Hand-over after the visit to the pool cleaner brand

They sell robots that crawl over the pool floor on tracks, and they want a contract maker for the traction gearmotor. Volume is 50,000 a year. It goes into a mid-priced cleaner, so cost matters, but a returned cleaner costs them more than a slightly dearer drive.

**What it must do**
- Turn the track pulley at about 49 rpm and 1.7 N m, a tenth either way on speed, in both directions, for a whole cleaning cycle.
- Give 5 N m briefly when a track jams.
- Keep a reduction of 57.81:1, which their firmware is written for.
- Draw no more than 17.4 W at the running load.

**What it connects to**
- Their board gives 15.8 V DC on two wires, reverses by swapping polarity, limits at 3 A and cuts off a jam within 10 s. Its keyed header has two 2.8 mm blades, 250 mm from the motor.
- The gearmotor sits in a dry box and hangs on the box wall. The wall is 5 mm thick and flat, with one hole that clears an M20 x 1 thread. Nothing else may pierce it. Outside is chlorinated or salted pool water.
- The pulley has an 8 mm bore with flats 5 mm apart and 8.5 mm long, and an M3 end screw. The shaft must end 15 mm outside the wall, within 0.5 mm. Belt and cleaner put 40 N across it at the middle of the flats.

**Room inside the box, from the hole's centre**
- 40 mm to each side, 35 mm up, 70 mm down, 110 mm deep.
- Mass up to 1.4 kg.

**Also**
- It must help the cleaner to pass EN 55014-1 on radio interference.
- Repair shops must be able to renew what wears inside the motor with bench hand tools.

The maker builds small DC gearmotors. Its line is loaded by hand with simple presses, and it can't grind gear teeth.

---

**What the track asks of the motor**

At 49.3 rpm (5.16 rad/s), 1.7 N m is 8.8 W. The input limit of 17.4 W therefore asks for half the power to reach the pulley. That rules out a single worm: at about 55% it would need 16 W from the motor shaft, so the motor would have to be 92% efficient. Three spur meshes at about 90% each pass 73%. The motor then gives 12 W, or 0.04 N m at 2,850 rpm.

A jam is the strength case. At 3 A the motor can push about 5.5 N m to the output, so every piece in the train is sized for that.

**Folding three stages into the box**

Two spur stages don't fit. Split evenly they need 7.6:1 each, and a 91-tooth wheel at module 0.95 is 88 mm across in an 80 mm room. With a 50-tooth output wheel kept, the first wheel grows to 139 teeth, 85 mm at module 0.6. A planetary train would fit, but it needs about nine planets and nine pins, all loaded by hand.

I take 10:37 at module 0.6, 12:45 at 0.7 and 12:50 at 0.95, which is 57.8125:1. The centres are 14.35, 19.95 and 29.45 mm. In a straight line they would put the motor 64 mm below the output, and its 65 mm tube would reach 96 mm down. Folded, the motor axis is 30.5 mm below the output and the tube reaches 63 mm.

The wheels lie in three layers. The first is in a deep round seat next to the motor, and the output wheel is just behind the cover.

**Teeth and pins at the current limit**

- Output mesh: 5.5 N m / 23.75 mm = 232 N. Over 5.1 mm of face, with a form factor of 0.33, the root sees about 145 MPa. Hardened sintered steel, at 500 MPa or more in tension, carries that in a brief jam, and its teeth need no grinding. The hardening isn't in the model yet and must be specified.
- First mesh: 0.13 N m / 3 mm = 43 N. The first wheel is acetal, because this is the fastest mesh and unground steel on steel would be noisy. It is 6.5 mm wide and sees about 30 MPa with the load at the tip. Acetal yields at about 65 MPa, but at less when warm, so a jam with a hot motor is to be tested. It is moulded over the first pinion, whose teeth key it.
- Both clusters turn on fixed hardened pins held at both ends. The 4 mm pin carries at most 355 N over an 11.3 mm span: 355 x 11.3 / 4 / 6.28 = 160 MPa. The 3 mm pin is the harder worked: 160 x 13.1 / 4 / 2.65 = 198 MPa.

**A two-wire motor**

A brushless motor would need its own electronics between it and a board that reverses by polarity. A two-pole brushed motor needs none.

Twelve coils of 30 turns make 720 conductors. With about 0.41 mWb a pole, the constant is 720 x 0.00041 / 2π = 0.047 N m/A, and I reckon with 0.046 for the warm motor. The running current is about 1.05 A. Taking 1.5 ohm and 0.7 V at the brushes, 13.5 V / 0.046 = 293 rad/s, or 2,800 rpm.

Two ferrite arcs sit in a steel tube of 58 mm bore and 3.5 mm wall. Half a pole's flux would reach 2.5 T in that wall over the magnets' 23 mm alone, so the tube runs well past them at both ends. Spring clips wedge the magnets apart while the adhesive sets.

Each brush is pressed by a torsion spring of about 1 N and can wear 4.5 mm. The rear ball bearing is a 625, 16 mm across, behind an 18 mm commutator. The cap and brushes can therefore be drawn off over it once the two tie screws are out. The front bearing is a 698. Both outer rings slide, and a wave washer preloads the pair.

Two chokes and a 100 nF capacitor sit at the brushes, where the interference starts.

**One hole through the wall**

A threaded neck cast in one with the cover would save a part, but zinc in pool water is a poor thread. The cover instead takes a turned brass hub with an M20 x 1 barrel. Its knurled spigot is pressed in, and a thin lip behind is flared into a countersink. At 5.5 N m the 24 mm spigot sees 458 N round its edge, or 3.4 MPa over 1.8 mm of length.

An O-ring 29 x 2.5 in the hub's face seals against the inside of the wall. The groove is 1.9 mm deep, which squeezes the cord by 24%.

The front bush sits outboard and the shaft seal behind it. The pulley then loads the bush with 58 N. With the two swapped it would be 71 N, because the lever grows and the span shrinks. The price is that the bush runs wet.

**The output shaft**

The shaft is stainless 316. At its 5 mm flats, 5.5 N m gives about 124 MPa of shear, equivalent to 215 MPa. Annealed bar would be at its limit, so it is cold drawn to 500 MPa proof. The M3 hole ends 7.2 mm deep, short of the flats' root, so the full torque meets a solid section.

The output wheel slides onto two flats 8.4 mm apart and is staked against a collar. A press fit would put hoop stress into a sintered hub.

**Castings, and how they stay in line**

Housing, cover and rear cap are die-cast zinc. Aluminium would save roughly 200 g, but the mass limit doesn't need it, and zinc fills walls of 1.5 to 2 mm and is kind to dies. Drafts are mostly 1 to 3 degrees. Seats for bearings, bushes, pins and dowels are machined.

The two output bushes are carried by different castings. Two 2.5 mm dowels, 96 mm apart, locate the cover, and four M4 screws only clamp it. Apart from the hub, nothing on the cover stands above 6.0 mm from the joint, and the wall lies at 6.2 mm.

**Leads**

Two leads pass a rubber grommet in an open notch at the tube's rear edge, so they come away with the cap. A nylon tie behind the grommet takes any pull. The plug holds one blade receptacle upright and one flat, to suit the keyed header.

**Putting it together**

1. Build the armature, brush gear and magnet ring separately.
2. Screw the brush gear into the cap. Hold the brushes back and set the armature in.
3. Lower the tube with its magnets, then the housing, and tighten the two M4 x 60 tie screws.
4. Load the washers, clusters and output shaft from the open side, with grease.
5. Fit the cover with its hub, then the seal over a tapered sleeve, then the front bush.

For new brushes, the tie screws and cap come off and a complete brush plate goes in, with two M3 screws and two soldered leads. A brush isn't changed alone, because its shunt passes through a closed slot and is soldered to the guide.

**Check against the brief**

- Reduction: met, 57.8125:1.
- Speed and torque: calculated as 48 rpm at 1.7 N m, within 44 to 54, a little slower with cold magnets. To be tested in both directions.
- Jam torque: (3 A x 0.046 − 0.008 of friction) x 57.8 x 0.73 = 5.5 N m. To be tested.
- Input: 15.8 V x 1.05 A = 16.6 W. To be tested.
- Ten-second jam: 3² x 1.5 x 10 = 135 J into 60 g of copper warms it by about 6 K. The motor has no cut-out of its own and relies on the board.
- Heat over a whole cycle: about 5 W of loss in the motor. To be tested.
- Room: met. It takes 35 mm to each side, 31.5 up, 63.1 down and 95.9 deep over the screw heads, of 40, 35, 70 and 110.
- Wall: met, only the M20 x 1 barrel goes through it. Its sealing is to be tested.
- Shaft end: not shown. It is 15.3 mm outside a 5 mm wall, with 0.1 of play each way, which leaves 0.1 for the tolerances of hub, washer, shaft and wall. These must be added up, or the shaft made 0.3 mm shorter.
- Pulley fit: met in length. The flats are cut 8.5 + 0.5 = 9 mm long, because the 0.5 mm radius at their root would leave an 8.5 mm cut only 8.0 mm of straight flat for the pulley's 8.5. They are still to be tried in one of the brand's pulleys.
- 40 N load: met. Bending at the front bush is 9 MPa, against 500 MPa proof.
- Leads: met, about 300 mm outside the tube for the 250 asked. The plug's keying is to be checked on the brand's header.
- Mass: met by estimate, 1.2 kg of 1.4.
- Interference: to be tested in the cleaner.
- Motor service: met for the brushes, renewed with their plate. The ball bearings are pressed on and need a puller, and a worn commutator needs a new armature.
- Cost and volume: not costed, and the line has yet to be timed for 50,000 a year.

Weak spots:
- CW617N brass can lose zinc in chlorinated water, and the hub's barrel is wet. So is the C360 nut. Both need a soak test before release, and CW602N brass if they fail.
- The front bush runs in pool water and the seal on unhardened stainless. Both are renewed together, with a puller and a press. Their wear must be measured in pool water; if it is too fast, the bush must be polymer and the shaft hard-coated.
- Only clamping friction stops the hub turning in the wall. At 5.5 N m, 12 mm radius and a friction of 0.2, that asks for 2.3 kN from the nut, to be proved in the customer's wall.
- The castings meet without a gasket, so a leak into the box reaches the gears, and one past the shaft seal reaches the box. The joint needs a bead of sealant, which isn't drawn.

design.py (build123d, millimetres) builds the pieces and their assembly, and ends with product, the parts list, where each made piece names the folder of its shop programs. Its other words: bodies: what moves as one, the first standing still; joins: how the copies of a body hold; joints: a tree, each at 0 in the pose drawn; flexible: thin and springy; couples: gears, screws, belts and cables; cables: drawn only; order: each copy with the way it comes from, and how far; show: about six seconds of the product at work; stands: false if it is held, hung or bolted down; mounted: what a wall, door or bench holds; set: formed after fitting; part_of: the larger machine; in_place: wound, tied or threaded where it sits; yearly: how many are made in a year; spec: the ratings, loads, sizes and flows of such a product; aside: pushed off its place meanwhile; drives: what moves each axis; tools: tool points with their payload. Part 1 of 2:

FILE: design.py
"""Traction gearmotor of a pool cleaning robot: brushed 15.8 V motor, three spur stages, 57.81:1."""
import math

from build123d import *


# Pieces are drawn as seen from the output side, with z along the shafts toward the output.
# Gearbox heights count from the joint face of the castings, motor heights from the tube's rear end.
AXIS_HEIGHT = 64
DRAFT = 1.5  # degrees, on bosses and cores
WALL_DRAFT = 1  # degrees, on deep outside walls
BLEND = 0.5  # at the roots of bosses and walls
STOCK = 0.3  # on cast faces that are machined
LEAD_IN = 0.4
PRESS, LIGHT_PRESS = 0.04, 0.02  # a shaft over its hole
PLAY = 0.04  # a shaft under its bush

# Gear train: module, pinion teeth, wheel teeth
STAGE_1 = (0.6, 10, 37)
STAGE_2 = (0.7, 12, 45)
STAGE_3 = (0.95, 12, 50)
PRESSURE_ANGLE = 20
SHIFT = 0.3  # pinions outward, sintered wheels inward; the acetal wheel keeps a full standard tooth
BACKLASH, FIRST_THINNING = 0.1, 0.05  # off the sintered pinions, and off the motor's pinion
FIRST_SPREAD = 0.25  # the first centres open by this, for the pinion's shift and 0.11 of backlash in all
CENTRES_1, CENTRES_2, CENTRES_3 = (m * (pinion + wheel) / 2 + spread for (m, pinion, wheel), spread in ((STAGE_1, FIRST_SPREAD), (STAGE_2, 0), (STAGE_3, 0)))
RATIO_1, RATIO_2, RATIO_3 = (wheel / pinion for _, pinion, wheel in (STAGE_1, STAGE_2, STAGE_3))


def polar(radius, angle):
    return Vector(radius * math.cos(math.radians(angle)), radius * math.sin(math.radians(angle)))


def bearing_to(a, b):
    """The direction from a to b, in degrees."""
    return math.degrees(math.atan2(b.Y - a.Y, b.X - a.X))


OUTPUT_AT = Vector(0, 0)
MOTOR_AT = Vector(0, -30.5)
SECOND_AT = polar(CENTRES_3, 239)
MOTOR_TO_SECOND = (SECOND_AT - MOTOR_AT).length
FOLD = math.degrees(math.acos((CENTRES_1**2 + MOTOR_TO_SECOND**2 - CENTRES_2**2) / (2 * CENTRES_1 * MOTOR_TO_SECOND)))
FIRST_AT = MOTOR_AT + polar(CENTRES_1, bearing_to(MOTOR_AT, SECOND_AT) + FOLD)

# Outline of both castings
CASE_W, CASE_TOP, CASE_BOTTOM, CASE_R = 63, 31.5, -62, 7
BULGE_R = 19  # round the second cluster
EAR_X, EAR_Y, EAR_TIP, EAR_ROOT = 35, -28.5, 4.4, 8
SCREWS_AT = [Vector(x, y) for x in (-24.5, 24.5) for y in (25, -55)]
DOWELS_AT = [Vector(20, 28), Vector(-20, -59)]  # they keep the cover's bush in line with the housing's
DOWEL_D = 2.5
DOWEL_L, DOWEL_FOOT, DOWEL_PLAY, DOWEL_BOSS_D = 6, -4, 0.03, 5
M4, M4_PITCH, M4_CLEAR, M4_CORE = 4, 0.7, 4.5, 2.8
M3, M3_PITCH, M3_CLEAR, M3_CORE = 3, 0.5, 3.4, 2

# Cover
COVER_T, RIM_H, RIM_W, RIB_W, RIB_DRAFT, RIB_EDGE = 2.2, 1.2, 1.3, 1.3, 8, 0.4
RIM_GAP = (-9, 18)  # the rim is left off to the left of and above this point
SPOKE_FROM, SPOKE_TO = 20.5, 30.7  # four ribs that run out toward the hub
BOSS_D, BOSS_TOP, BOSS_PAD_D, CROSS_PAD_D, PAD_H = 11, 6, 15.5, 9, 0.4
STUD_AT, STUD_D, STUD_TOP, STUD_PAD_D = (-16.3, 27), 3.6, 5.2, 4.8
EJECTOR_D, EJECTOR_DEEP = 7.6, 0.15
EJECTORS_AT = [(-23, 12), (-23, -12), (-8.5, 23.5), (9, 24.5), (23, 12), (-22.5, -38), (22.5, -38), (-8.5, -55), (8.5, -55)]
PANEL_AT, PANEL_W, PANEL_H, PANEL_DEEP = (11.5, -44), 12.2, 5.8, 0.3
HUB_SEAT_D, HUB_SEAT_BOSS_D, HUB_END, STAKE = 24, 30, -1.8, 0.8
FIRST_BOSS_D = 7

# Housing
FLANGE_T = 2
POCKET_R, POCKET_DEEP, POCKET_WALL, POCKET_EDGE = 29.4, 13.3, 1.7, 1.2
BULGE_WALL = 1.5
SEAT_D, SEAT_DEEP, SEAT_WALL = 60.8, 23.5, 2
SCREW_BOSS_D, SCREW_BOSS_END = 8.4, -7
SPIGOT_H, SPIGOT_BORE, SPIGOT_PLAY = 2.2, 55, 0.1  # on housing and rear cap
BEARING_BOSS_D, BEARING_SHOULDER_D, BEARING_BOSS_END = 23.5, 16, -30.5
BUSH_BOSS_D, BUSH_RELIEF_D = 16.5, 9
TIE_R, TIE_ANGLE, TIE_BOSS_D, TIE_BOSS_H = 24.2, 45, 8.2, 9
TIES_AT = [polar(TIE_R, TIE_ANGLE + turn) for turn in (0, 180)]

# Gears along their axes
SHIM_T, END_PLAY = 0.5, 0.4  # both clusters float by 0.4
SECOND_PIN_D, SECOND_PIN_L, FIRST_PIN_D, FIRST_PIN_L, PIN_PLAY, PIN_PRESS = 4, 22, 3, 22, 0.05, 0.02
SECOND_POST_D, FIRST_POST_D = 8.5, 7
SECOND_REAR, SECOND_WHEEL_W = -10.8, 3.7
SECOND_L = -SECOND_REAR - END_PLAY - SHIM_T
FIRST_REAR, FIRST_L, FIRST_WHEEL_FROM, FIRST_WHEEL_W = -18.5, 11.7, 0.2, 6.5  # 30 MPa at the foot of the acetal teeth, loaded at the tip with the peak torque
FIRST_HUB_D, FIRST_RIM_BORE, FIRST_WEB = 13.2, 17.2, 1.8
SECOND_PIN_FOOT, FIRST_PIN_FOOT, PIN_ROOM = -18, -23.8, 0.8
SECOND_PIN_TIP, FIRST_PIN_TIP = SECOND_PIN_FOOT + SECOND_PIN_L, FIRST_PIN_FOOT + FIRST_PIN_L
OUTPUT_END_PLAY = 0.2  # set by the choice of the front shim
WHEEL_REAR, WHEEL_HUB_L, WHEEL_HUB_D = -9, 6.6, 19
WHEEL_RIM_FROM, WHEEL_W, WHEEL_RIM_BORE = 3, 5.2, 36
WHEEL_SEAT_D, WHEEL_SEAT_AF, WHEEL_PLAY, WHEEL_STAKE, WHEEL_LAND = 11.5, 8.4, 0.1, 0.4, 0.15  # two flats carry the torque; the wheel slides on and is staked against the collar
SHAFT_COLLAR_D, SHAFT_COLLAR_T = 13, 1.4
REAR_BUSH_D, BUSH_L = 12, 8
REAR_BUSH_FOOT = WHEEL_REAR - OUTPUT_END_PLAY / 2 - SHIM_T - BUSH_L
HUB_THRUST = WHEEL_REAR + WHEEL_HUB_L + SHAFT_COLLAR_T + OUTPUT_END_PLAY / 2 + SHIM_T
FIRST_BOSS_END = FIRST_REAR + FIRST_L + END_PLAY + SHIM_T

# Hub, nut and output shaft
HEX_AF, HEX_T, HEX_TURN, HEX_BEVEL = 36, 4, 6, 0.3
HUB_THREAD, HUB_PITCH, HUB_FRONT = 20, 1, 15.3  # M20 x 1
HUB_RELIEF_D, HUB_RELIEF_W, HUB_RELIEF_R = 18.5, 2, 0.6
LIP_D, LIP_T, LIP_H = 23.9, 0.8, 1.8  # the lip leads the hub into the cover, and is then flared into the countersink
RING_BORE, RING_CORD = 29, 2.5  # O-ring 29 x 2.5
RING_GROOVE_ID, RING_GROOVE_OD, RING_GROOVE_DEEP = 27.5, 33.7, 1.9  # 24% of squeeze, 83% full, 1% tight on the ring's outside
NUT_FRONT, NUT_BEVEL = 15.5, 15
FLANGE_ROOM_D, BUSH_FLANGE_D, FRONT_BUSH_FACE_D, FRONT_BUSH_FRONT, FRONT_BUSH_MOUTH = 16.7, 16.5, 15, 15, 0.7
FRONT_BUSH_D, BUSH_FLANGE_T = 14.5, 2  # this leaves the hub a wall of 2 at the thread's relief
FRONT_BUSH_PRESS = 0.035  # the upper size of r6, in the hub's H7 seat
SEAL_D, SEAL_W, SEAL_LEAD, HUB_BORE = 14, 4, 0.7, 8.5
SEAL_FOOT = FRONT_BUSH_FRONT - BUSH_L - SEAL_W - 0.3
SHAFT_D, SHAFT_TIP = 8, 26.5
SHAFT_REAR = -17.2
FLATS_AF, FLATS_L, FLATS_ROOT_R = 5, 8.5, 0.5  # the pulley needs the whole length straight, so the root's radius comes on top
END_THREAD_L, END_HOLE_L = 6, 7.2  # the hole ends short of the flats' root

# Motor tube, magnets and rear cap
TUBE_D, TUBE_L = 65, 55
TUBE_BORE = 58
NOTCH_W, NOTCH_CENTRE = 9, 8.5
GROMMET_W, GROMMET_LIP, GROMMET_EDGE, LEAD_D, LEAD_X, LEAD_Z = 13, 1.5, 0.5, 1.8, 1.3, 5.5
LABEL_ARC, LABEL_FROM, LABEL_W, LABEL_T = 58, 21, 21, 0.1
MAGNET_BORE, MAGNET_L, MAGNET_ARC, GLUE = 43, 23, 138, 0.05
MAGNET_CLIP_T, MAGNET_CLIP_R, MAGNET_CLIP_ANGLE, MAGNET_CLIP_AT = 0.3, 2, 45, 26.6
MAGNET_CLIP_LEG, MAGNET_CLIP_EAR, MAGNET_CLIP_NOTCH = 9.7, 2, MAGNET_L + 0.8  # drawn free: each leg presses 0.25 into its magnet
CAP_T = 6
CAP_FLOOR, CAP_BOSS_FLOOR, NOTCH_PLAY = 2.5, 2, 0.2
CAP_BOSS_D, CAP_RELIEF_D = 20.5, 11.5

# Ball bearings: both outer rings slide in their seats, and the wave washer preloads the pair
BEARING_BORE, BEARING_RACE_D, BEARING_D, BEARING_W = 8, 11.5, 19, 6  # 698
REAR_BEARING_BORE, REAR_BEARING_RACE_D, REAR_BEARING_D, REAR_BEARING_W = 5, 8.5, 16, 5  # 625: smaller than the commutator, so that the brushes pass over it
JOURNAL_FIT, BEARING_SLIP = 0.005, 0.01  # k5 and H7
REAR_BEARING_FRONT, WAVE_H = -1.5, 0.9
CAP_SEAT_FLOOR = REAR_BEARING_FRONT - REAR_BEARING_W - WAVE_H
BEARING_FROM = BEARING_BOSS_END + SEAT_DEEP + TUBE_L

# Armature
SLOTS, ROTOR_D, SHEET_T, SHEETS, STACK_FROM = 12, 42, 0.5, 40, 19
STACK_TO = STACK_FROM + SHEETS * SHEET_T
TOOTH_W, SLOT_FROM, SLOT_TO, SLOT_MOUTH, SLOT_R = 2.8, 10.6, 19.5, 2, 0.6
INTERLOCK_D, INTERLOCK_H = 1.5, 0.25  # half-sheared pegs, which the die presses into the next sheet
INTERLOCKS_AT = [polar(8.6, 45 + turn) for turn in range(0, 360, 90)]
STACK_BORE, COLLAR_D, COLLAR_L, COMMUTATOR_BORE, NECK_D, CENTRE_HOLE_D = 11, 13, 2, 8, 4.7, 1.6
INSULATOR_D, INSULATOR_T, SLEEVE_D, SLEEVE_L, SLEEVE_FOOT_D, INSULATOR_PLAY = 40.6, 1, 13.4, 6, 15.2, 0.12
LINER_PLAY, LINER_INSET, LINER_MOUTH, LINER_DRAFT = 0.05, 0.78, 1.6, 0.6  # the liner's outside at its root, and its inside at its tip, from the slot's wall
LINER_L = (STACK_TO - STACK_FROM) / 2 - 0.1  # the liners of both insulators meet in the middle
END_TURN_H = 6
COMMUTATOR_D, COMMUTATOR_CORE_D, COMMUTATOR_L, TANG_R, TANG_L = 18, 15, 11, 10.8, 1.5
BAR_INSET, BAR_ANCHOR = 0.5, 1
PINION_FROM, PINION_W = 60, 7
ARMATURE_REAR = REAR_BEARING_FRONT - REAR_BEARING_W - 0.5

# Brush gear, from the brush plate's front face
PLATE_D, PLATE_BORE, PLATE_T = 54.6, 23.5, 2
PLATE_SCREWS_AT = [polar(23, 125 + turn) for turn in (0, 180)]
PLATE_BOSS_D = 6.5
BRUSH_W, BRUSH_BACK = 5, 20
GUIDE_T, GUIDE_BORE, GUIDE_FROM, GUIDE_TO, GUIDE_CLINCH, GUIDE_PLAY = 0.4, 5.2, 11.5, 26, 1.5, 0.2
GUIDE_FOOT = PLATE_T + GUIDE_T + GUIDE_CLINCH
GUIDE_TABS, GUIDE_TAB_W, GUIDE_WINDOW_H = (14.3, 23.3), 2, 3.8
SHUNT_SLOT_W, SHUNT_SLOT, SHUNT_X = 1.6, (13.8, 21.8), 18.5
WIRE_D, COIL_R, COIL_TURNS, COIL_PITCH, SPRING_ARM, SPRING_TAIL = 0.45, 2.25, 5, 0.5, 10.5, 7
SPRING_PRELOAD = 120  # degrees that it is wound up in fitting, for 10.6 N mm and 1 N on a new brush; 4.5 of wear leaves 8.3 N mm
SPRING_AT = Vector(BRUSH_BACK + WIRE_D / 2 + COIL_R, -9)
SPRING_POST_D, SPRING_POST_H, SPRING_STOP_D, SPRING_STOP_H = 3.6, 5, 2, 2.5
TERMINAL_X, TERMINAL_Y, TERMINAL_D, TERMINAL_H = 5, 18, 1.5, 7
TERMINALS_AT = [Vector(side * TERMINAL_X, TERMINAL_Y) for side in (1, -1)]
CHOKE_D, CHOKE_L, CHOKE_WIRE = 4, 9, 0.7
CABLE_TIE_Y, CABLE_TIE_W, CABLE_TIE_T, CABLE_TIE_HEAD = 25, 2.5, 1, (5, 4.7, 3.6)

# Plug
PLUG_L, PLUG_W, PLUG_H, PLUG_WAIST, PLUG_HEAD_H = 16, 6, 13, 4.6, 5
PLUG_BEAD_W, PLUG_BEAD_H, PLUG_GATE_D = 0.6, 0.3, 1.2
CONTACT_W, CONTACT_T, CONTACT_L, CONTACTS_Z = 4, 2.4, 13, (4.2, 10.5)  # 2.8 mm blade receptacles

UP = (Align.CENTER, Align.CENTER, Align.MIN)
DOWN = (Align.CENTER, Align.CENTER, Align.MAX)


def tan(angle):
    return math.tan(math.radians(angle))


def half_section(*points):
    """A closed outline of (radius, z) points, to revolve about z."""
    with BuildSketch(Plane.XZ) as section:
        with BuildLine():
            Polyline(*points, close=True)
        make_face()
    return section.sketch


def post(d, start, end, edge=0, root=0, draft=DRAFT):
    """A drafted boss or core: d across at its root, narrower toward its end; root and edge may be rounded."""
    rim = (d / 2 - abs(end - start) * tan(draft), end)
    with BuildPart() as boss:
        with BuildSketch(Plane.XZ):
            with BuildLine():
                wall = Line(rim, (d / 2 - root * tan(draft), start + math.copysign(root, end - start)))
                if root:
                    TangentArc(wall @ 1, (d / 2 + root, start), tangent=wall % 1)
                Polyline((d / 2 + root, start), (0, start), (0, end), rim)
            make_face()
        revolve(axis=Axis.Z)
        if edge:
            fillet(boss.edges().filter_by(GeomType.CIRCLE).sort_by(Axis.Z)[-1 if end > start else 0], edge)
    return boss.part


def bore(d, mouth, end, lead=LEAD_IN, far_lead=0):
    """The room of a machined hole, with a lead-in at its mouth and, if it goes through, at its far end."""
    way = math.copysign(1, end - mouth)
    far = [(d / 2, end - way * far_lead), (d / 2 + far_lead, end)] if far_lead else [(d / 2, end)]
    with BuildPart() as room:
        revolve(half_section((0, mouth), (d / 2 + lead, mouth), (d / 2, mouth + way * lead), *far, (0, end)), axis=Axis.Z)
    return room.part


def circles(shape, d):
    return [e for e in shape.edges().filter_by(GeomType.CIRCLE) if abs(2 * e.radius - d) < 0.005]


def gear_outline(module, teeth, shift, thinned=0):
    """Involute teeth, each flank in two arcs, with rounded roots; one tooth points along x."""
    angle = math.radians(PRESSURE_ANGLE)
    pitch = module * teeth / 2
    base, tip, root = pitch * math.cos(angle), pitch + module * (1 + shift), pitch - module * (1.25 - shift)

    def half(radius):
        roll = math.acos(min(base / radius, 1))
        thickness = module * (math.pi / 2 + 2 * shift * math.tan(angle)) - thinned
        return math.degrees(thickness / (2 * pitch) + math.tan(angle) - angle - math.tan(roll) + roll)

    foot = max(base, root + 0.3 * module)
    radii = [foot + (tip - foot) * (k / 4) ** 1.5 for k in range(5)]
    heel = half(foot) + math.degrees(0.25 * module / root)
    with BuildLine() as tooth:
        for side in (-1, 1):
            flank = [polar(r, side * half(r)) for r in radii]
            lower = ThreePointArc(*flank[:3])
            ThreePointArc(*flank[2:])
            TangentArc(flank[0], polar(root, side * heel), tangent=-(lower % 0))
        ThreePointArc(polar(tip, -half(tip)), polar(tip, 0), polar(tip, half(tip)))
        ThreePointArc(polar(root, heel), polar(root, 180 / teeth), polar(root, 360 / teeth - heel))
    return Face(Wire([edge.rotate(Axis.Z, 360 * k / teeth) for k in range(teeth) for edge in tooth.edges()]))


def pinion_outline(stage):
    return gear_outline(stage[0], stage[1], SHIFT, FIRST_THINNING if stage == STAGE_1 else BACKLASH)


def wheel_outline(stage):
    return gear_outline(stage[0], stage[2], 0 if stage == STAGE_1 else -SHIFT)


def pinion_turn(stage, wheel_turn, wheel_at, pinion_at):
    """How a pinion stands so that a tooth of its wheel lies in a gap."""
    line = bearing_to(wheel_at, pinion_at)
    return line + 180 + 180 / stage[1] - (wheel_turn - line) * stage[2] / stage[1]


# ---- Gearbox castings ----


def case_outline():
    with BuildSketch() as outline:
        with Locations((0, (CASE_TOP + CASE_BOTTOM) / 2)):
            RectangleRounded(CASE_W, CASE_TOP - CASE_BOTTOM, CASE_R)
        with Locations(SECOND_AT):
            Circle(BULGE_R)
        with BuildLine():
            Polyline((-EAR_X, EAR_Y + EAR_TIP / 2), (-CASE_W / 2, EAR_Y + EAR_ROOT / 2), (CASE_W / 2, EAR_Y + EAR_ROOT / 2), (EAR_X, EAR_Y + EAR_TIP / 2),
                     (EAR_X, EAR_Y - EAR_TIP / 2), (CASE_W / 2, EAR_Y - EAR_ROOT / 2), (-CASE_W / 2, EAR_Y - EAR_ROOT / 2), (-EAR_X, EAR_Y - EAR_TIP / 2), close=True)
        make_face()
        fillet([v for v in outline.vertices() if abs(abs(v.X) - CASE_W / 2) < 0.01 and abs(v.Y - EAR_Y) < BULGE_R], 4)
        fillet([v for v in outline.vertices() if abs(abs(v.X) - EAR_X) < 0.01], 0.6)
    return outline.sketch


def cover_casting():
    top = COVER_T + RIM_H
    with BuildPart() as cover:
        extrude(case_outline(), amount=top, taper=DRAFT)
        with BuildSketch(Plane.XY.offset(top)) as fields:  # sunk between rim and ribs
            with Locations((0, (CASE_TOP + CASE_BOTTOM) / 2)):
                RectangleRounded(CASE_W - 2 * RIM_W, CASE_TOP - CASE_BOTTOM - 2 * RIM_W, CASE_R - RIM_W)
            with Locations(SECOND_AT):
                Circle(BULGE_R - RIM_W)
            with Locations(RIM_GAP):
                Rectangle(CASE_W / 2, CASE_TOP, align=(Align.MAX, Align.MIN))
            with Locations(MOTOR_AT):
                Rectangle(2 * EAR_X, RIB_W, mode=Mode.SUBTRACT)
                Rectangle(RIB_W, CASE_W, align=(Align.CENTER, Align.MAX), mode=Mode.SUBTRACT)
            fillet([v for v in fields.vertices() if abs(v.Y - MOTOR_AT.Y) < RIB_W or abs(v.X) < RIB_W], 0.8)
        extrude(amount=-RIM_H, taper=RIB_DRAFT, mode=Mode.SUBTRACT)
        fillet(cover.faces().sort_by(Axis.Z)[-1].edges(), RIB_EDGE)
        spoke_ends = []
        for reach, high in ((SPOKE_FROM, 0.1), (SPOKE_TO, RIM_H)):
            with BuildSketch(Plane.YZ.offset(reach), mode=Mode.PRIVATE) as end:
                with Locations((0, COVER_T)):
                    Trapezoid(RIB_W + 2 * RIM_H * tan(RIB_DRAFT), high, 90 - RIB_DRAFT, align=(Align.CENTER, Align.MIN))
            spoke_ends.append(end.sketch.face())
        spoke = loft(spoke_ends, ruled=True, mode=Mode.PRIVATE)
        with PolarLocations(0, 4):
            add(spoke)
        with Locations(SECOND_AT):  # blind boss for the second cluster's pin
            add(post(BOSS_PAD_D, COVER_T, COVER_T + PAD_H, draft=RIB_DRAFT))
            add(post(BOSS_D, COVER_T + PAD_H, BOSS_TOP, edge=0.5, root=BLEND, draft=3))
        with Locations(MOTOR_AT):
            add(post(CROSS_PAD_D, COVER_T, COVER_T + PAD_H, draft=RIB_DRAFT))
        with Locations(STUD_AT):
            add(post(STUD_PAD_D, COVER_T, COVER_T + PAD_H, draft=RIB_DRAFT))
            add(post(STUD_D, COVER_T, STUD_TOP, edge=0.5, draft=3))
        with Locations(*EJECTORS_AT):
            add(post(EJECTOR_D, COVER_T, COVER_T - EJECTOR_DEEP, draft=RIB_DRAFT), mode=Mode.SUBTRACT)
        with BuildSketch(Plane.XY.offset(COVER_T)):  # sunk name panel
            with Locations(PANEL_AT):
                RectangleRounded(PANEL_W, PANEL_H, 0.8)
        extrude(amount=-PANEL_DEEP, taper=RIB_DRAFT, mode=Mode.SUBTRACT)
        add(post(HUB_SEAT_BOSS_D, 0, HUB_END, edge=0.5, root=BLEND, draft=3))
        with Locations(FIRST_AT):
            add(post(FIRST_BOSS_D, 0, FIRST_BOSS_END, root=BLEND))
            add(post(FIRST_PIN_D - 2 * STOCK, FIRST_BOSS_END, FIRST_PIN_TIP), mode=Mode.SUBTRACT)
        with Locations(SECOND_AT):
            add(post(SECOND_PIN_D - 2 * STOCK, 0, SECOND_PIN_TIP), mode=Mode.SUBTRACT)
        add(post(HUB_SEAT_D - 2 * STOCK, COVER_T, 0, draft=3), mode=Mode.SUBTRACT)
        add(post(HUB_SEAT_D - 2 * STOCK, HUB_END, 0, draft=3), mode=Mode.SUBTRACT)
        add(post(HUB_SEAT_D + 2 * LEAD_IN, COVER_T, COVER_T - 1, draft=45), mode=Mode.SUBTRACT)  # lead-in for the hub
        with Locations(*SCREWS_AT):
            add(post(M4_CLEAR + 2 * COVER_T * tan(DRAFT), COVER_T, 0), mode=Mode.SUBTRACT)
    return cover.part


def make_cover():
    with BuildPart() as cover:
        add(cover_casting())
        add(bore(HUB_SEAT_D, HUB_END, COVER_T, lead=STAKE), mode=Mode.SUBTRACT)
        with Locations(SECOND_AT):
            add(bore(SECOND_PIN_D + PIN_PLAY, 0, SECOND_PIN_TIP + PIN_ROOM), mode=Mode.SUBTRACT)
        with Locations(FIRST_AT):
            add(bore(FIRST_PIN_D + PIN_PLAY, FIRST_BOSS_END, FIRST_PIN_TIP + PIN_ROOM), mode=Mode.SUBTRACT)
        with Locations(*DOWELS_AT):
            add(bore(DOWEL_D + DOWEL_PLAY, 0, COVER_T, lead=0.3), mode=Mode.SUBTRACT)  # a slip fit, for ISO 8734 pins
    return cover.part


def pocket_outline(radius, bulge, z):
    with BuildSketch(Plane.XY.offset(z)) as outline:
        with Locations(MOTOR_AT / 2):
            SlotCenterToCenter(MOTOR_AT.length, 2 * radius, rotation=90)
        with Locations(SECOND_AT):
            Circle(bulge)
        fillet([v for v in outline.vertices() if abs((Vector(v.X, v.Y) - SECOND_AT).length - bulge) < 0.01 and abs(v.Y - SECOND_AT.Y) > 1], 3)
    return outline.sketch


def gear_room():
    """The hollow of the housing, round its three posts"""
    floor = SEAT_WALL - SEAT_DEEP
    with BuildPart() as room:
        extrude(pocket_outline(POCKET_R - POCKET_WALL, BULGE_R - BULGE_WALL - 0.2, 0), amount=POCKET_WALL - POCKET_DEEP, taper=DRAFT)
        fillet(room.edges().group_by(Axis.Z)[0], 0.6)
        with Locations(MOTOR_AT):
            add(post(SEAT_D - 2 * SEAT_WALL + 0.2, 0, floor, edge=0.8))
        add(post(BUSH_BOSS_D, floor, REAR_BUSH_FOOT + BUSH_L - LEAD_IN, edge=0.5), mode=Mode.SUBTRACT)
        with Locations(SECOND_AT):
            add(post(SECOND_POST_D, floor, SECOND_REAR - SHIM_T + STOCK, root=BLEND), mode=Mode.SUBTRACT)
        with Locations(FIRST_AT):
            add(post(FIRST_POST_D, floor, FIRST_REAR - SHIM_T + STOCK, root=BLEND), mode=Mode.SUBTRACT)
    return room.part


def housing_casting():
    floor, back, shoulder = SEAT_WALL - SEAT_DEEP, -SEAT_DEEP - STOCK, BEARING_BOSS_END + BEARING_W - STOCK
    with BuildPart() as housing:
        extrude(pocket_outline(POCKET_R, BULGE_R - 0.2, -FLANGE_T), amount=FLANGE_T - POCKET_DEEP, taper=WALL_DRAFT)
        fillet(housing.edges().group_by(Axis.Z)[0], POCKET_EDGE)
        with Locations((0, 0, -FLANGE_T)):  # flange, with the wall blended into it
            Box(4 * CASE_W, 4 * CASE_W, FLANGE_T, align=UP)
        fillet([e for e in housing.edges().filter_by_position(Axis.Z, -FLANGE_T, -FLANGE_T) if e.center().length < 1.5 * CASE_W], BLEND)
        flange = extrude(case_outline(), amount=-FLANGE_T - BLEND, taper=DRAFT, mode=Mode.PRIVATE)
        add(Box(5 * CASE_W, 5 * CASE_W, FLANGE_T + BLEND, align=DOWN, mode=Mode.PRIVATE).cut(flange), mode=Mode.SUBTRACT)
        with Locations(*[at for at in SCREWS_AT if at.Y > 0]):
            add(post(SCREW_BOSS_D, -FLANGE_T, SCREW_BOSS_END, edge=1.2, root=BLEND))
        for at in [at for at in SCREWS_AT if at.Y < 0]:  # these two run into the motor seat
            with BuildSketch(Plane.XY.offset(-FLANGE_T)):
                SlotCenterPoint(at + (MOTOR_AT - at) / 10, at, SCREW_BOSS_D)
            extrude(amount=SCREW_BOSS_END + FLANGE_T, taper=DRAFT)
        with Locations(*DOWELS_AT):
            add(post(DOWEL_BOSS_D, -FLANGE_T, DOWEL_FOOT, edge=0.5))
        add(post(BUSH_BOSS_D, -POCKET_DEEP, floor, edge=1.2, root=BLEND))
        with Locations(MOTOR_AT):
            add(post(SEAT_D, -FLANGE_T, back, root=BLEND, draft=WALL_DRAFT))
            add(post(TUBE_BORE + 2 * STOCK, back, -SEAT_DEEP - SPIGOT_H))
            add(post(SPIGOT_BORE, -SEAT_DEEP - SPIGOT_H, -SEAT_DEEP, edge=BLEND, draft=3), mode=Mode.SUBTRACT)
            add(post(BEARING_BOSS_D, -SEAT_DEEP, BEARING_BOSS_END, edge=0.5, root=BLEND))
            with Locations(*TIES_AT):
                add(post(TIE_BOSS_D, -SEAT_DEEP, -SEAT_DEEP - TIE_BOSS_H, edge=0.5))
        with Locations(FIRST_AT):
            add(post(FIRST_POST_D, -SEAT_DEEP, FIRST_PIN_FOOT - PIN_ROOM - BULGE_WALL, edge=0.8, root=BLEND))  # closes the pin's hole
        add(gear_room(), mode=Mode.SUBTRACT)
        # cored holes
        with Locations(MOTOR_AT):
            add(post(BEARING_D - 2 * STOCK, BEARING_BOSS_END, shoulder, draft=2), mode=Mode.SUBTRACT)
            add(post(BEARING_SHOULDER_D, shoulder, floor, draft=3), mode=Mode.SUBTRACT)
            with Locations(*TIES_AT):
                add(post(M4_CORE, -SEAT_DEEP - TIE_BOSS_H, floor), mode=Mode.SUBTRACT)
        with Locations(*SCREWS_AT):
            add(post(M4_CORE, SCREW_BOSS_END, 0), mode=Mode.SUBTRACT)
        add(post(REAR_BUSH_D - 2 * STOCK, REAR_BUSH_FOOT + BUSH_L, REAR_BUSH_FOOT + STOCK, draft=2), mode=Mode.SUBTRACT)
        add(post(BUSH_RELIEF_D, REAR_BUSH_FOOT + STOCK, floor + SEAT_WALL, edge=0.8, draft=3), mode=Mode.SUBTRACT)
        with Locations(SECOND_AT):
            add(post(SECOND_PIN_D - 2 * STOCK, SECOND_REAR, SECOND_PIN_FOOT), mode=Mode.SUBTRACT)
        with Locations(FIRST_AT):
            add(post(FIRST_PIN_D - 2 * STOCK, FIRST_REAR, FIRST_PIN_FOOT), mode=Mode.SUBTRACT)
    return housing.part


def spigot_cut(z, way):
    """What is cut from a cast spigot that stands on z, to fit the motor tube."""
    r, top = (TUBE_BORE - SPIGOT_PLAY) / 2, z + way * SPIGOT_H
    return half_section((r, z), (TUBE_D, z), (TUBE_D, top), (r - LEAD_IN, top), (r, top - way * LEAD_IN))


def make_housing():
    with BuildPart() as housing:
        add(housing_casting())
        spigot = revolve(spigot_cut(-SEAT_DEEP, -1), axis=Axis.Z, mode=Mode.PRIVATE)
        with Locations(MOTOR_AT):
            add(spigot, mode=Mode.SUBTRACT)
            add(bore(BEARING_D + BEARING_SLIP, BEARING_BOSS_END, BEARING_BOSS_END + BEARING_W), mode=Mode.SUBTRACT)  # H7, for a ball bearing 698
            with Locations(*TIES_AT):
                add(bore(M4, -SEAT_DEEP - TIE_BOSS_H, SEAT_WALL - SEAT_DEEP, lead=0.3), mode=Mode.SUBTRACT)
        with Locations(*SCREWS_AT):
            add(bore(M4, 0, SCREW_BOSS_END, lead=0.3), mode=Mode.SUBTRACT)
        with Locations(*DOWELS_AT):
            add(bore(DOWEL_D - PIN_PRESS, 0, DOWEL_FOOT, lead=0.3), mode=Mode.SUBTRACT)  # the pins are pressed in flush with the bosses
        add(bore(REAR_BUSH_D, REAR_BUSH_FOOT + BUSH_L - LEAD_IN, REAR_BUSH_FOOT), mode=Mode.SUBTRACT)  # H7, for a bush 8 x 12 x 8
        for at, d, top, foot in ((SECOND_AT, SECOND_PIN_D, SECOND_REAR - SHIM_T, SECOND_PIN_FOOT), (FIRST_AT, FIRST_PIN_D, FIRST_REAR - SHIM_T, FIRST_PIN_FOOT)):
            with Locations(at):
                add(post(SECOND_POST_D + 1, top, top + 1), mode=Mode.SUBTRACT)  # faced for the thrust washer
                add(bore(d - PIN_PRESS, top, foot - PIN_ROOM, lead=0.3), mode=Mode.SUBTRACT)  # reamed under size, for an ISO 8734 pin
    return housing.part


# ---- Hub and output ----


def hub_body():
    """The hub without the lip on its inner end."""
    face, seat = COVER_T + HEX_T, (HUB_SEAT_D + PRESS) / 2
    crest, relief = HUB_THREAD / 2, HUB_RELIEF_D / 2
    flange_seat, bush_foot = FRONT_BUSH_FRONT - BUSH_FLANGE_T, FRONT_BUSH_FRONT - BUSH_L
    with BuildPart() as hub:
        with BuildSketch(Plane.XY.offset(COVER_T)):
            RegularPolygon(HEX_AF / 2, 6, major_radius=False)
        extrude(amount=HEX_T)
        chamfer(hub.edges().group_by(Axis.Z)[-1], HEX_BEVEL)
        revolve(half_section((0, HUB_THRUST), (LIP_D / 2, HUB_THRUST), (seat, HUB_THRUST + LEAD_IN), (seat, face), (relief, face),  # knurled spigot
                             (relief, face + HUB_RELIEF_W), (crest, face + HUB_RELIEF_W), (crest, HUB_FRONT - 0.7), (crest - 0.7, HUB_FRONT), (0, HUB_FRONT)), axis=Axis.Z)
        fillet(circles(hub, HUB_RELIEF_D), HUB_RELIEF_R)
        with BuildSketch(Plane.XY.offset(face)):  # for the O-ring 29 x 2.5 that seals against the motor box's wall
            Circle(RING_GROOVE_OD / 2)
            Circle(RING_GROOVE_ID / 2, mode=Mode.SUBTRACT)
        extrude(amount=-RING_GROOVE_DEEP, mode=Mode.SUBTRACT)
        add(bore(FLANGE_ROOM_D, HUB_FRONT, flange_seat, lead=0.3), mode=Mode.SUBTRACT)
        add(bore(FRONT_BUSH_D, flange_seat, bush_foot, lead=0.3), mode=Mode.SUBTRACT)
        revolve(half_section((0, bush_foot), (FRONT_BUSH_D / 2, bush_foot), (SEAL_D / 2, bush_foot - SEAL_LEAD),  # H8, for a shaft seal 8 x 14 x 4
                             (SEAL_D / 2, SEAL_FOOT), (0, SEAL_FOOT)), axis=Axis.Z, mode=Mode.SUBTRACT)
        add(bore(HUB_BORE, HUB_THRUST, SEAL_FOOT), mode=Mode.SUBTRACT)
    return hub.part


def hub_blank():
    """The hub as it is pressed in, with its lip straight"""
    outer, inner, end = LIP_D / 2, LIP_D / 2 - LIP_T, HUB_THRUST - LIP_H
    with BuildPart() as hub:
        add(hub_body())
        revolve(half_section((inner, HUB_THRUST), (outer, HUB_THRUST), (outer, end + 0.3), (outer - 0.3, end), (inner, end)), axis=Axis.Z)
    return hub.part


def make_hub():
    seat, inner, knee = HUB_SEAT_D / 2, LIP_D / 2 - LIP_T, HUB_END + STAKE - LIP_T * tan(22.5)
    with BuildPart() as hub:
        add(hub_body())
        revolve(half_section((inner, HUB_THRUST), (LIP_D / 2, HUB_THRUST), (seat, HUB_END + STAKE), (seat + STAKE, HUB_END),  # the lip, flared and flattened
                             (inner + knee - HUB_END, HUB_END), (inner, knee)), axis=Axis.Z)
    return hub.part


def make_hub_nut():
    flat = HEX_AF / 2
    with BuildPart() as nut:
        with BuildSketch():
            RegularPolygon(flat, 6, major_radius=False)
        extrude(amount=HEX_T)
        revolve(half_section((flat - 0.2, HEX_T), (flat + 4, HEX_T), (flat + 4, HEX_T - 4.2 * tan(NUT_BEVEL))), axis=Axis.Z, mode=Mode.SUBTRACT)
        add(bore(HUB_THREAD, HEX_T, 0, lead=0.3, far_lead=0.3), mode=Mode.SUBTRACT)
    return nut.part


def make_front_bush():
    r, flange, face, under = (FRONT_BUSH_D + FRONT_BUSH_PRESS) / 2, BUSH_FLANGE_D / 2, FRONT_BUSH_FACE_D / 2, BUSH_L - BUSH_FLANGE_T
    with BuildPart() as bush:
        revolve(half_section((0, 0), (r - 0.3, 0), (r, 0.3), (r, under), (flange, under), (flange, BUSH_L - 0.3), (face + 0.05, BUSH_L - 0.3), (face, BUSH_L), (0, BUSH_L)), axis=Axis.Z)
        add(bore(SHAFT_D, BUSH_L, 0, lead=FRONT_BUSH_MOUTH, far_lead=LEAD_IN), mode=Mode.SUBTRACT)
    return bush.part


def output_shaft_blank():
    """The shaft before the wheel is staked on."""
    r, seat, collar, collar_from = (SHAFT_D - PLAY) / 2, WHEEL_SEAT_D / 2, SHAFT_COLLAR_D / 2, WHEEL_REAR + WHEEL_HUB_L
    with BuildPart() as shaft:
        revolve(half_section((0, SHAFT_REAR), (r - LEAD_IN, SHAFT_REAR), (r, SHAFT_REAR + LEAD_IN), (r, WHEEL_REAR), (seat, WHEEL_REAR), (seat, collar_from),
                             (collar, collar_from), (collar, collar_from + SHAFT_COLLAR_T), (r, collar_from + SHAFT_COLLAR_T),  # seat and collar
                             (r, SHAFT_TIP - LEAD_IN), (r - LEAD_IN, SHAFT_TIP), (0, SHAFT_TIP)), axis=Axis.Z)
        with Locations(*[(side * (WHEEL_SEAT_AF + SHAFT_D) / 2, 0, WHEEL_REAR) for side in (-1, 1)]):  # they drive the wheel
            Box(SHAFT_D, 2 * WHEEL_SEAT_D, WHEEL_HUB_L, align=UP, mode=Mode.SUBTRACT)
        with BuildSketch(Plane.XZ):
            with Locations(*[(side * (FLATS_AF + SHAFT_D) / 2, SHAFT_TIP) for side in (-1, 1)]):
                RectangleRounded(SHAFT_D, 2 * (FLATS_L + FLATS_ROOT_R), FLATS_ROOT_R)
        extrude(amount=SHAFT_D, both=True, mode=Mode.SUBTRACT)
        add(bore(M3, SHAFT_TIP, SHAFT_TIP - END_THREAD_L, lead=0.15), mode=Mode.SUBTRACT)  # M3, for the pulley's screw
        with Locations((0, 0, SHAFT_TIP)):
            Cylinder((M3 - M3_PITCH) / 2, END_HOLE_L, align=DOWN, mode=Mode.SUBTRACT)
    return shaft.part


def make_output_shaft():
    """A ring punch spreads the seat's end into the wheel's countersink, corners included, which takes up the play"""
    punch, land, deep = WHEEL_SEAT_D / 2 - 0.6, (WHEEL_SEAT_D + WHEEL_PLAY) / 2 + WHEEL_LAND, WHEEL_REAR + WHEEL_STAKE
    with BuildPart() as shaft:
        revolve(half_section((punch, WHEEL_REAR), (land + WHEEL_STAKE, WHEEL_REAR), (land, deep), (punch, deep)), axis=Axis.Z)
        Box(WHEEL_SEAT_AF + WHEEL_PLAY + WHEEL_LAND, 2 * WHEEL_HUB_D, -2 * SHAFT_REAR, mode=Mode.INTERSECT)
        add(output_shaft_blank())
        revolve(half_section((punch - WHEEL_STAKE, WHEEL_REAR), (punch + WHEEL_STAKE, WHEEL_REAR), (punch, deep)), axis=Axis.Z, mode=Mode.SUBTRACT)
    return shaft.part


# ---- Gears ----


def wheel_bore():
    """Round, with two flats."""
    with BuildSketch() as hole:
        Circle((WHEEL_SEAT_D + WHEEL_PLAY) / 2)
        Rectangle(WHEEL_SEAT_AF + WHEEL_PLAY, 2 * WHEEL_SEAT_D, mode=Mode.INTERSECT)
        fillet(hole.vertices(), BLEND)
    return hole.sketch


def make_output_wheel():
    with BuildPart() as wheel:
        extrude(wheel_outline(STAGE_3).moved(Pos(Z=WHEEL_RIM_FROM)), amount=WHEEL_W, dir=(0, 0, 1))
        Cylinder(WHEEL_HUB_D / 2, WHEEL_HUB_L, align=UP)
        with Locations((0, 0, WHEEL_HUB_L)):  # sunk to clear the cover's boss
            Cylinder(WHEEL_RIM_BORE / 2, WHEEL_W, align=UP, mode=Mode.SUBTRACT)
        extrude(wheel_bore(), amount=WHEEL_HUB_L, mode=Mode.SUBTRACT)
        for z, deep in ((0, WHEEL_STAKE), (WHEEL_HUB_L, -0.3)):  # countersink for the stake, and lead-in; each ends in a land for the punch
            with BuildSketch(Plane.XY.offset(z)):
                add(wheel_bore())
                offset(amount=WHEEL_LAND + abs(deep))
            extrude(amount=deep, taper=45, mode=Mode.SUBTRACT)
    return wheel.part


def make_second_cluster():
    with BuildPart() as cluster:
        extrude(wheel_outline(STAGE_2), amount=SECOND_WHEEL_W, dir=(0, 0, 1))
        extrude(pinion_outline(STAGE_3), amount=SECOND_L, dir=(0, 0, 1))
        add(bore(SECOND_PIN_D + PIN_PLAY, 0, SECOND_L, far_lead=LEAD_IN), mode=Mode.SUBTRACT)
    return cluster.part


def make_first_pinion():
    with BuildPart() as pinion:
        extrude(pinion_outline(STAGE_2), amount=FIRST_L, dir=(0, 0, 1))
        add(bore(FIRST_PIN_D + PIN_PLAY, 0, FIRST_L, far_lead=LEAD_IN), mode=Mode.SUBTRACT)
    return pinion.part


def make_first_wheel():
    """Moulded over the rear half of the first pinion, whose teeth key it."""
    sunk = (FIRST_WHEEL_W - FIRST_WEB) / 2
    with BuildPart() as wheel:
        extrude(wheel_outline(STAGE_1), amount=FIRST_WHEEL_W, dir=(0, 0, 1))
        for face, floor in ((0, sunk), (FIRST_WHEEL_W, FIRST_WHEEL_W - sunk)):
            revolve(half_section((FIRST_HUB_D / 2, face), (FIRST_RIM_BORE / 2, face), (FIRST_RIM_BORE / 2 - 0.2, floor), (FIRST_HUB_D / 2 + 0.2, floor)), axis=Axis.Z, mode=Mode.SUBTRACT)
        fillet(circles(wheel, FIRST_HUB_D + 0.4) + circles(wheel, FIRST_RIM_BORE - 0.4), BLEND)
        extrude(pinion_outline(STAGE_2), amount=FIRST_WHEEL_W, dir=(0, 0, 1), mode=Mode.SUBTRACT)
    return wheel.part


# ---- Stator and rear cap ----


def tongue(width):
    """A round-ended strip that runs in from the tube's rear edge, seen from above."""
    with BuildSketch(Plane.XZ) as strip:
        Rectangle(width, NOTCH_CENTRE, align=(Align.CENTER, Align.MIN))
        with Locations((0, NOTCH_CENTRE)):
            Circle(width / 2)
    return strip.sketch


def make_motor_tube():
    with BuildPart() as tube:
        Cylinder(TUBE_D / 2, TUBE_L, align=UP)
        chamfer(tube.edges().filter_by(GeomType.CIRCLE), 0.3)
        add(bore(TUBE_BORE, 0, TUBE_L, lead=0.3, far_lead=0.3), mode=Mode.SUBTRACT)
        extrude(tongue(NOTCH_W), amount=TUBE_D, dir=(0, 1, 0), mode=Mode.SUBTRACT)
    return tube.part


def tube_wall(bore_d, outer_d):
    with BuildPart() as wall:
        Cylinder(outer_d / 2, TUBE_L, align=UP)
        Cylinder(bore_d / 2, TUBE_L, align=UP, mode=Mode.SUBTRACT)
    return wall.part


def make_grommet():
    with BuildPart() as grommet:
        extrude(tongue(GROMMET_W), amount=TUBE_D, dir=(0, 1, 0))
        add(tube_wall(TUBE_BORE - 2 * GROMMET_LIP, TUBE_D + 2 * GROMMET_LIP), mode=Mode.INTERSECT)
        fillet([e for e in grommet.faces().sort_by(Axis.Y)[-1].edges() if e.center().Z > 1], GROMMET_EDGE)
        waist = extrude(tongue(NOTCH_W), amount=TUBE_D, dir=(0, 1, 0), mode=Mode.PRIVATE)
        add(tube_wall(TUBE_BORE, TUBE_D).cut(waist), mode=Mode.SUBTRACT)
        with BuildSketch(Plane.XZ):
            with Locations((-LEAD_X, LEAD_Z), (LEAD_X, LEAD_Z)):
                Circle(LEAD_D / 2)
        extrude(amount=-TUBE_D, mode=Mode.SUBTRACT)
    return grommet.part


def make_label():
    with BuildPart() as label:
        with BuildSketch(Plane.XZ):
            RectangleRounded(TUBE_D * math.sin(math.radians(LABEL_ARC / 2)), LABEL_W, 1.5, align=(Align.CENTER, Align.MIN))
        extrude(amount=-TUBE_D)
        add(tube_wall(TUBE_D, TUBE_D + 2 * LABEL_T), mode=Mode.INTERSECT)
    return label.part


def make_magnet():
    """Ground ferrite arc"""
    with BuildPart() as magnet:
        with BuildSketch(Plane.XZ.rotated((0, 0, 90 - MAGNET_ARC / 2))):
            with Locations((MAGNET_BORE / 2, 0)):
                Rectangle((TUBE_BORE - MAGNET_BORE) / 2 - GLUE, MAGNET_L, align=Align.MIN)
        revolve(axis=Axis.Z, revolution_arc=MAGNET_ARC)
        chamfer(circles(magnet, TUBE_BORE - 2 * GLUE), 0.5)
    return magnet.part


def make_magnet_clip():
    """A V spring, wedged between the magnets with its back on the tube; its ears lie on their ends"""
    length, from_left = MAGNET_CLIP_NOTCH + 2 * MAGNET_CLIP_EAR, (Align.MIN, Align.CENTER)
    with BuildPart() as clip:
        with BuildSketch(Plane.XZ):
            with Locations((MAGNET_CLIP_R, 0)):
                Rectangle(MAGNET_CLIP_T, length, align=from_left)
        revolve(axis=Axis.Z, revolution_arc=MAGNET_CLIP_ANGLE)
        with BuildSketch(Plane(polar(MAGNET_CLIP_R, MAGNET_CLIP_ANGLE), x_dir=polar(1, MAGNET_CLIP_ANGLE + 90), z_dir=polar(1, MAGNET_CLIP_ANGLE))):
            Rectangle(MAGNET_CLIP_LEG + MAGNET_CLIP_EAR, length, align=from_left)
            with Locations((MAGNET_CLIP_LEG, 0)):
                Rectangle(MAGNET_CLIP_EAR, MAGNET_CLIP_NOTCH, align=from_left, mode=Mode.SUBTRACT)
        extrude(amount=MAGNET_CLIP_T)
        mirror(about=Plane.XZ)
    return clip.part


def rear_cap_casting():
    floor, end = CAP_FLOOR - CAP_T, CAP_SEAT_FLOOR - STOCK - CAP_BOSS_FLOOR
    with BuildPart() as cap:
        add(post(TUBE_D, 0, -CAP_T, edge=0.8, draft=WALL_DRAFT))
        add(post(TUBE_D, 0, STOCK))
        add(post(TUBE_BORE + 2 * STOCK, STOCK, SPIGOT_H))
        add(post(CAP_BOSS_D, -CAP_T, end, edge=1.2, root=BLEND))
        add(post(SPIGOT_BORE, SPIGOT_H, floor, edge=0.8), mode=Mode.SUBTRACT)
        add(post(CAP_BOSS_D, floor, REAR_BEARING_FRONT, edge=0.5, root=BLEND))
        with Locations(*TIES_AT):
            add(post(TIE_BOSS_D, floor, 0))
            add(post(M4_CLEAR + 2 * CAP_T * tan(DRAFT), 0, -CAP_T), mode=Mode.SUBTRACT)
        for at in PLATE_SCREWS_AT:
            with BuildSketch(Plane.XY.offset(floor)):
                SlotCenterPoint(at * 1.1, at, PLATE_BOSS_D)
            extrude(amount=-floor, taper=DRAFT)
        with Locations(*PLATE_SCREWS_AT):
            add(post(M3_CORE, 0, -CAP_T), mode=Mode.SUBTRACT)
        with BuildSketch(Plane.XY.offset(SPIGOT_H)):  # takes the grommet, which clocks the tube
            with Locations((0, TUBE_BORE / 2)):
                Rectangle(GROMMET_W + 2 * NOTCH_PLAY, CAP_T + 2)
        extrude(amount=-SPIGOT_H, taper=DRAFT, mode=Mode.SUBTRACT)
        add(post(REAR_BEARING_D - 2 * STOCK, REAR_BEARING_FRONT, CAP_SEAT_FLOOR + STOCK, draft=2), mode=Mode.SUBTRACT)
        add(post(CAP_RELIEF_D, CAP_SEAT_FLOOR + STOCK, CAP_SEAT_FLOOR - STOCK, draft=RIB_DRAFT), mode=Mode.SUBTRACT)
    return cap.part


def make_rear_cap():
    with BuildPart() as cap:
        add(rear_cap_casting())
        revolve(spigot_cut(0, 1), axis=Axis.Z, mode=Mode.SUBTRACT)
        add(bore(REAR_BEARING_D + BEARING_SLIP, REAR_BEARING_FRONT, CAP_SEAT_FLOOR), mode=Mode.SUBTRACT)  # H7, for a ball bearing 625
        with Locations(*PLATE_SCREWS_AT):
            add(bore(M3, 0, -CAP_T, lead=0.2), mode=Mode.SUBTRACT)
    return cap.part

# ---- Armature ----


def make_armature_shaft():
    rear, front = (REAR_BEARING_BORE + JOURNAL_FIT) / 2, (BEARING_BORE + JOURNAL_FIT) / 2
    hub, stack, collar, sleeve, neck = (COMMUTATOR_BORE + LIGHT_PRESS) / 2, (STACK_BORE + LIGHT_PRESS) / 2, COLLAR_D / 2, STACK_BORE / 2, NECK_D / 2
    collar_to, journal_to = STACK_TO + COLLAR_L, BEARING_FROM + BEARING_W
    with BuildPart() as shaft:
        revolve(half_section((0, ARMATURE_REAR), (rear - LEAD_IN, ARMATURE_REAR), (rear, ARMATURE_REAR + LEAD_IN), (rear, REAR_BEARING_FRONT),
                             (hub - 0.2, REAR_BEARING_FRONT), (hub, REAR_BEARING_FRONT + LEAD_IN), (hub, COMMUTATOR_L),  # ground with the journals, so that the commutator runs true
                             (stack - 0.2, COMMUTATOR_L), (stack, COMMUTATOR_L + LEAD_IN), (stack, STACK_TO),  # knurled; the stack is pressed against the collar
                             (collar, STACK_TO), (collar, collar_to), (sleeve, collar_to), (sleeve, BEARING_FROM),
                             (front, BEARING_FROM), (front, journal_to - LEAD_IN), (front - LEAD_IN, journal_to),
                             (neck, journal_to), (neck, PINION_FROM), (0, PINION_FROM)), axis=Axis.Z)  # the hob runs out in the neck
        extrude(pinion_outline(STAGE_1).moved(Pos(Z=PINION_FROM)), amount=PINION_W, dir=(0, 0, 1))
        revolve(half_section((0, ARMATURE_REAR), (CENTRE_HOLE_D / 2, ARMATURE_REAR), (0, ARMATURE_REAR + CENTRE_HOLE_D / 2 / tan(30))), axis=Axis.Z, mode=Mode.SUBTRACT)
    return shaft.part


def slot_corners(inset):
    """The corners of the armature slot that lies along x, between two parallel-sided teeth."""
    lean = 180 / SLOTS
    half = [(x, x * tan(lean) - (TOOTH_W / 2 + inset) / math.cos(math.radians(lean))) for x in (SLOT_FROM + inset, SLOT_TO - inset)]
    return [(x, -y) for x, y in half] + half[::-1]


def slot_outline(inset, mouth=0):
    with BuildSketch() as slot:
        Polygon(*slot_corners(inset), align=None)
        fillet(slot.vertices(), SLOT_R)
        if mouth:
            with Locations((ROTOR_D / 2, 0)):
                Rectangle(ROTOR_D / 4, mouth)
    return slot.sketch


def slots(inset, mouth=0):
    slot = slot_outline(inset, mouth)
    with BuildSketch() as ring:
        with PolarLocations(0, SLOTS):
            add(slot)
    return ring.sketch


def make_lamination():
    with BuildPart() as sheet:
        with BuildSketch():
            Circle(ROTOR_D / 2)
            Circle(STACK_BORE / 2, mode=Mode.SUBTRACT)
            add(slots(0, SLOT_MOUTH), mode=Mode.SUBTRACT)
        extrude(amount=SHEET_T)
        with Locations(*INTERLOCKS_AT):
            Cylinder(INTERLOCK_D / 2, SHEET_T + INTERLOCK_H, align=UP)
            Cylinder(INTERLOCK_D / 2, INTERLOCK_H, align=UP, mode=Mode.SUBTRACT)
    return sheet.part


def collar_room():
    """The counterbore in which an end insulator takes the shaft's collar, with a lead-in to its sleeve."""
    with BuildPart() as room:
        add(bore(COLLAR_D + 2 * INSULATOR_PLAY, 0, COLLAR_L + INSULATOR_PLAY, lead=0.3))
        add(post(STACK_BORE + 2 * INSULATOR_PLAY + 0.6, COLLAR_L + INSULATOR_PLAY, COLLAR_L + INSULATOR_PLAY + 0.3, draft=45))
    return room.part


def make_end_insulator():
    """Covers one end of the stack, and lines each slot all round, up to its mouth, for half its length."""
    top = INSULATOR_T + SLEEVE_L
    with BuildPart() as insulator:
        Cylinder(INSULATOR_D / 2, INSULATOR_T, align=UP)
        liner = extrude(slot_outline(LINER_PLAY), amount=-LINER_L, taper=LINER_DRAFT, mode=Mode.PRIVATE)
        coil_room = extrude(slot_outline(LINER_INSET, LINER_MOUTH).moved(Pos(Z=-LINER_L)), amount=LINER_L + 2 * INSULATOR_T, taper=LINER_DRAFT, mode=Mode.PRIVATE)
        with PolarLocations(0, SLOTS):
            add(liner)
            add(coil_room, mode=Mode.SUBTRACT)
        foot = COLLAR_L + INSULATOR_PLAY + INSULATOR_T
        add(post(SLEEVE_FOOT_D, INSULATOR_T, foot, edge=0.5, root=0.3, draft=WALL_DRAFT))
        add(post(SLEEVE_D, foot, top, root=0.3, draft=LINER_DRAFT))
        add(bore(STACK_BORE + 2 * INSULATOR_PLAY, top, 0, lead=0.3), mode=Mode.SUBTRACT)
        add(collar_room(), mode=Mode.SUBTRACT)
        with Locations(*INTERLOCKS_AT):  # for the pegs of the last sheet
            add(post(INTERLOCK_D + 0.5, 0, INTERLOCK_H + 0.1, draft=RIB_DRAFT), mode=Mode.SUBTRACT)
    return insulator.part


def make_winding():
    """Twelve lap coils of 30 turns of 0.45 mm wire, whose ends go to tangs 45 degrees on, as the brushes stand to the poles.
    The turns are drawn as solid bundles"""
    half, inner, outer = (STACK_TO - STACK_FROM) / 2 + INSULATOR_T, SLEEVE_FOOT_D / 2 + 0.35, SLOT_TO - LINER_INSET
    tangs = COMMUTATOR_L - BAR_INSET - (STACK_FROM + STACK_TO) / 2
    with BuildPart() as winding:
        extrude(slots(LINER_INSET + 0.15), amount=half, both=True)
        for way in (1, -1):
            heap = [(inner, 0), (outer, 0), (outer, 1), (outer - 4, END_TURN_H / 2), (inner, END_TURN_H - 1)]
            revolve(half_section(*[(r, way * (half + z)) for r, z in heap]), axis=Axis.Z)
            for k in range(SLOTS):  # the coils cross at three heights, 0.3 apart
                with BuildSketch(Plane.YZ.rotated((0, 0, 360 * k / SLOTS)).offset(inner + 0.1)):
                    with BuildLine():
                        arch = ThreePointArc((-13, way * (half + 0.5)), (0, way * (half + END_TURN_H - 0.3 * (k % 3))), (13, way * (half + 0.5)))
                        Line(arch @ 1, arch @ 0)
                    make_face()
                extrude(amount=4.5)
        with BuildSketch(Plane.XY.offset(tangs)):  # coil ends, down to the commutator's tangs
            with PolarLocations((COMMUTATOR_D / 2 + TANG_R) / 2, SLOTS):
                Circle(0.6)
        extrude(amount=-half - tangs - 1)
        with Locations((0, 0, tangs - TANG_L / 2)):  # and once round each
            with PolarLocations((COMMUTATOR_D / 2 + TANG_R) / 2, SLOTS):
                Box(1.4, TANG_L + 0.9, TANG_L + 0.9)
                Box(2, TANG_L, TANG_L, mode=Mode.SUBTRACT)
    return winding.part


def bar_section():
    """A copper bar with the dovetail that anchors it in the core."""
    half, foot = (360 / SLOTS - 3) / 2, COMMUTATOR_CORE_D / 2
    with BuildSketch(Plane.XY.offset(BAR_INSET)) as section:
        with BuildLine():
            face = CenterArc((0, 0), COMMUTATOR_D / 2, -half, 2 * half)
            side = [polar(foot, half), polar(foot, half / 3), polar(foot - BAR_ANCHOR, 2 * half / 3)]
            Polyline(face @ 1, *side, *[(p.X, -p.Y) for p in side[::-1]], face @ 0)
        make_face()
    return section.sketch


def make_commutator_core():
    with BuildPart() as core:
        Cylinder(COMMUTATOR_CORE_D / 2 + 0.7, COMMUTATOR_L, align=UP)
        room = extrude(bar_section(), amount=COMMUTATOR_L - 2 * BAR_INSET, dir=(0, 0, 1), mode=Mode.PRIVATE)
        with PolarLocations(0, SLOTS):
            add(room, mode=Mode.SUBTRACT)
        add(bore(COMMUTATOR_BORE, COMMUTATOR_L, 0, lead=0.3, far_lead=0.3), mode=Mode.SUBTRACT)
    return core.part


def make_commutator_bar():
    with BuildPart() as bar:
        extrude(bar_section(), amount=COMMUTATOR_L - 2 * BAR_INSET, dir=(0, 0, 1))
        with Locations((TANG_R, 0, COMMUTATOR_L - BAR_INSET)):
            Box(TANG_R - COMMUTATOR_D / 2 + 0.5, TANG_L, TANG_L, align=(Align.MAX, Align.CENTER, Align.MAX))
    return bar.part


# ---- Brush gear ----


def make_brush_plate():
    stop_at = SPRING_AT + Vector(-COIL_R - WIRE_D / 2 - SPRING_STOP_D / 2, 1 - SPRING_TAIL)
    with BuildPart() as plate:
        with BuildSketch():
            Circle(PLATE_D / 2)
            Circle(PLATE_BORE / 2, mode=Mode.SUBTRACT)
            with Locations(*[(side * x, 0) for side in (-1, 1) for x in GUIDE_TABS]):  # each takes two tabs of a guide
                Rectangle(GUIDE_TAB_W + GUIDE_PLAY, GUIDE_BORE + 2 * GUIDE_T + GUIDE_PLAY, mode=Mode.SUBTRACT)
            with PolarLocations(TIE_R + 2, 2, start_angle=TIE_ANGLE):
                SlotCenterToCenter(4, M4 + 1, mode=Mode.SUBTRACT)
            with Locations(*PLATE_SCREWS_AT):
                Circle(M3_CLEAR / 2, mode=Mode.SUBTRACT)
        extrude(amount=-PLATE_T)
        pin = make_solder_pin()
        with Locations(*TERMINALS_AT):  # moulded in
            add(pin, mode=Mode.SUBTRACT)
        with Locations(SPRING_AT, -SPRING_AT):
            add(post(SPRING_POST_D, 0, SPRING_POST_H, edge=0.6, draft=WALL_DRAFT))
        with Locations(stop_at, -stop_at):
            add(post(SPRING_STOP_D, 0, SPRING_STOP_H, edge=0.4, draft=WALL_DRAFT))
    return plate.part


def channel(width, height, thickness, radius):
    """The section of a bent channel: its back lies on y = 0 and its legs point to -y."""
    with BuildSketch() as section:
        RectangleRounded(width, 2 * height, radius + thickness, align=(Align.CENTER, Align.MAX))
        with Locations((0, -thickness)):
            RectangleRounded(width - 2 * thickness, 2 * height, radius, align=(Align.CENTER, Align.MAX), mode=Mode.SUBTRACT)
        Rectangle(width, height, align=(Align.CENTER, Align.MAX), mode=Mode.INTERSECT)
    return section.sketch
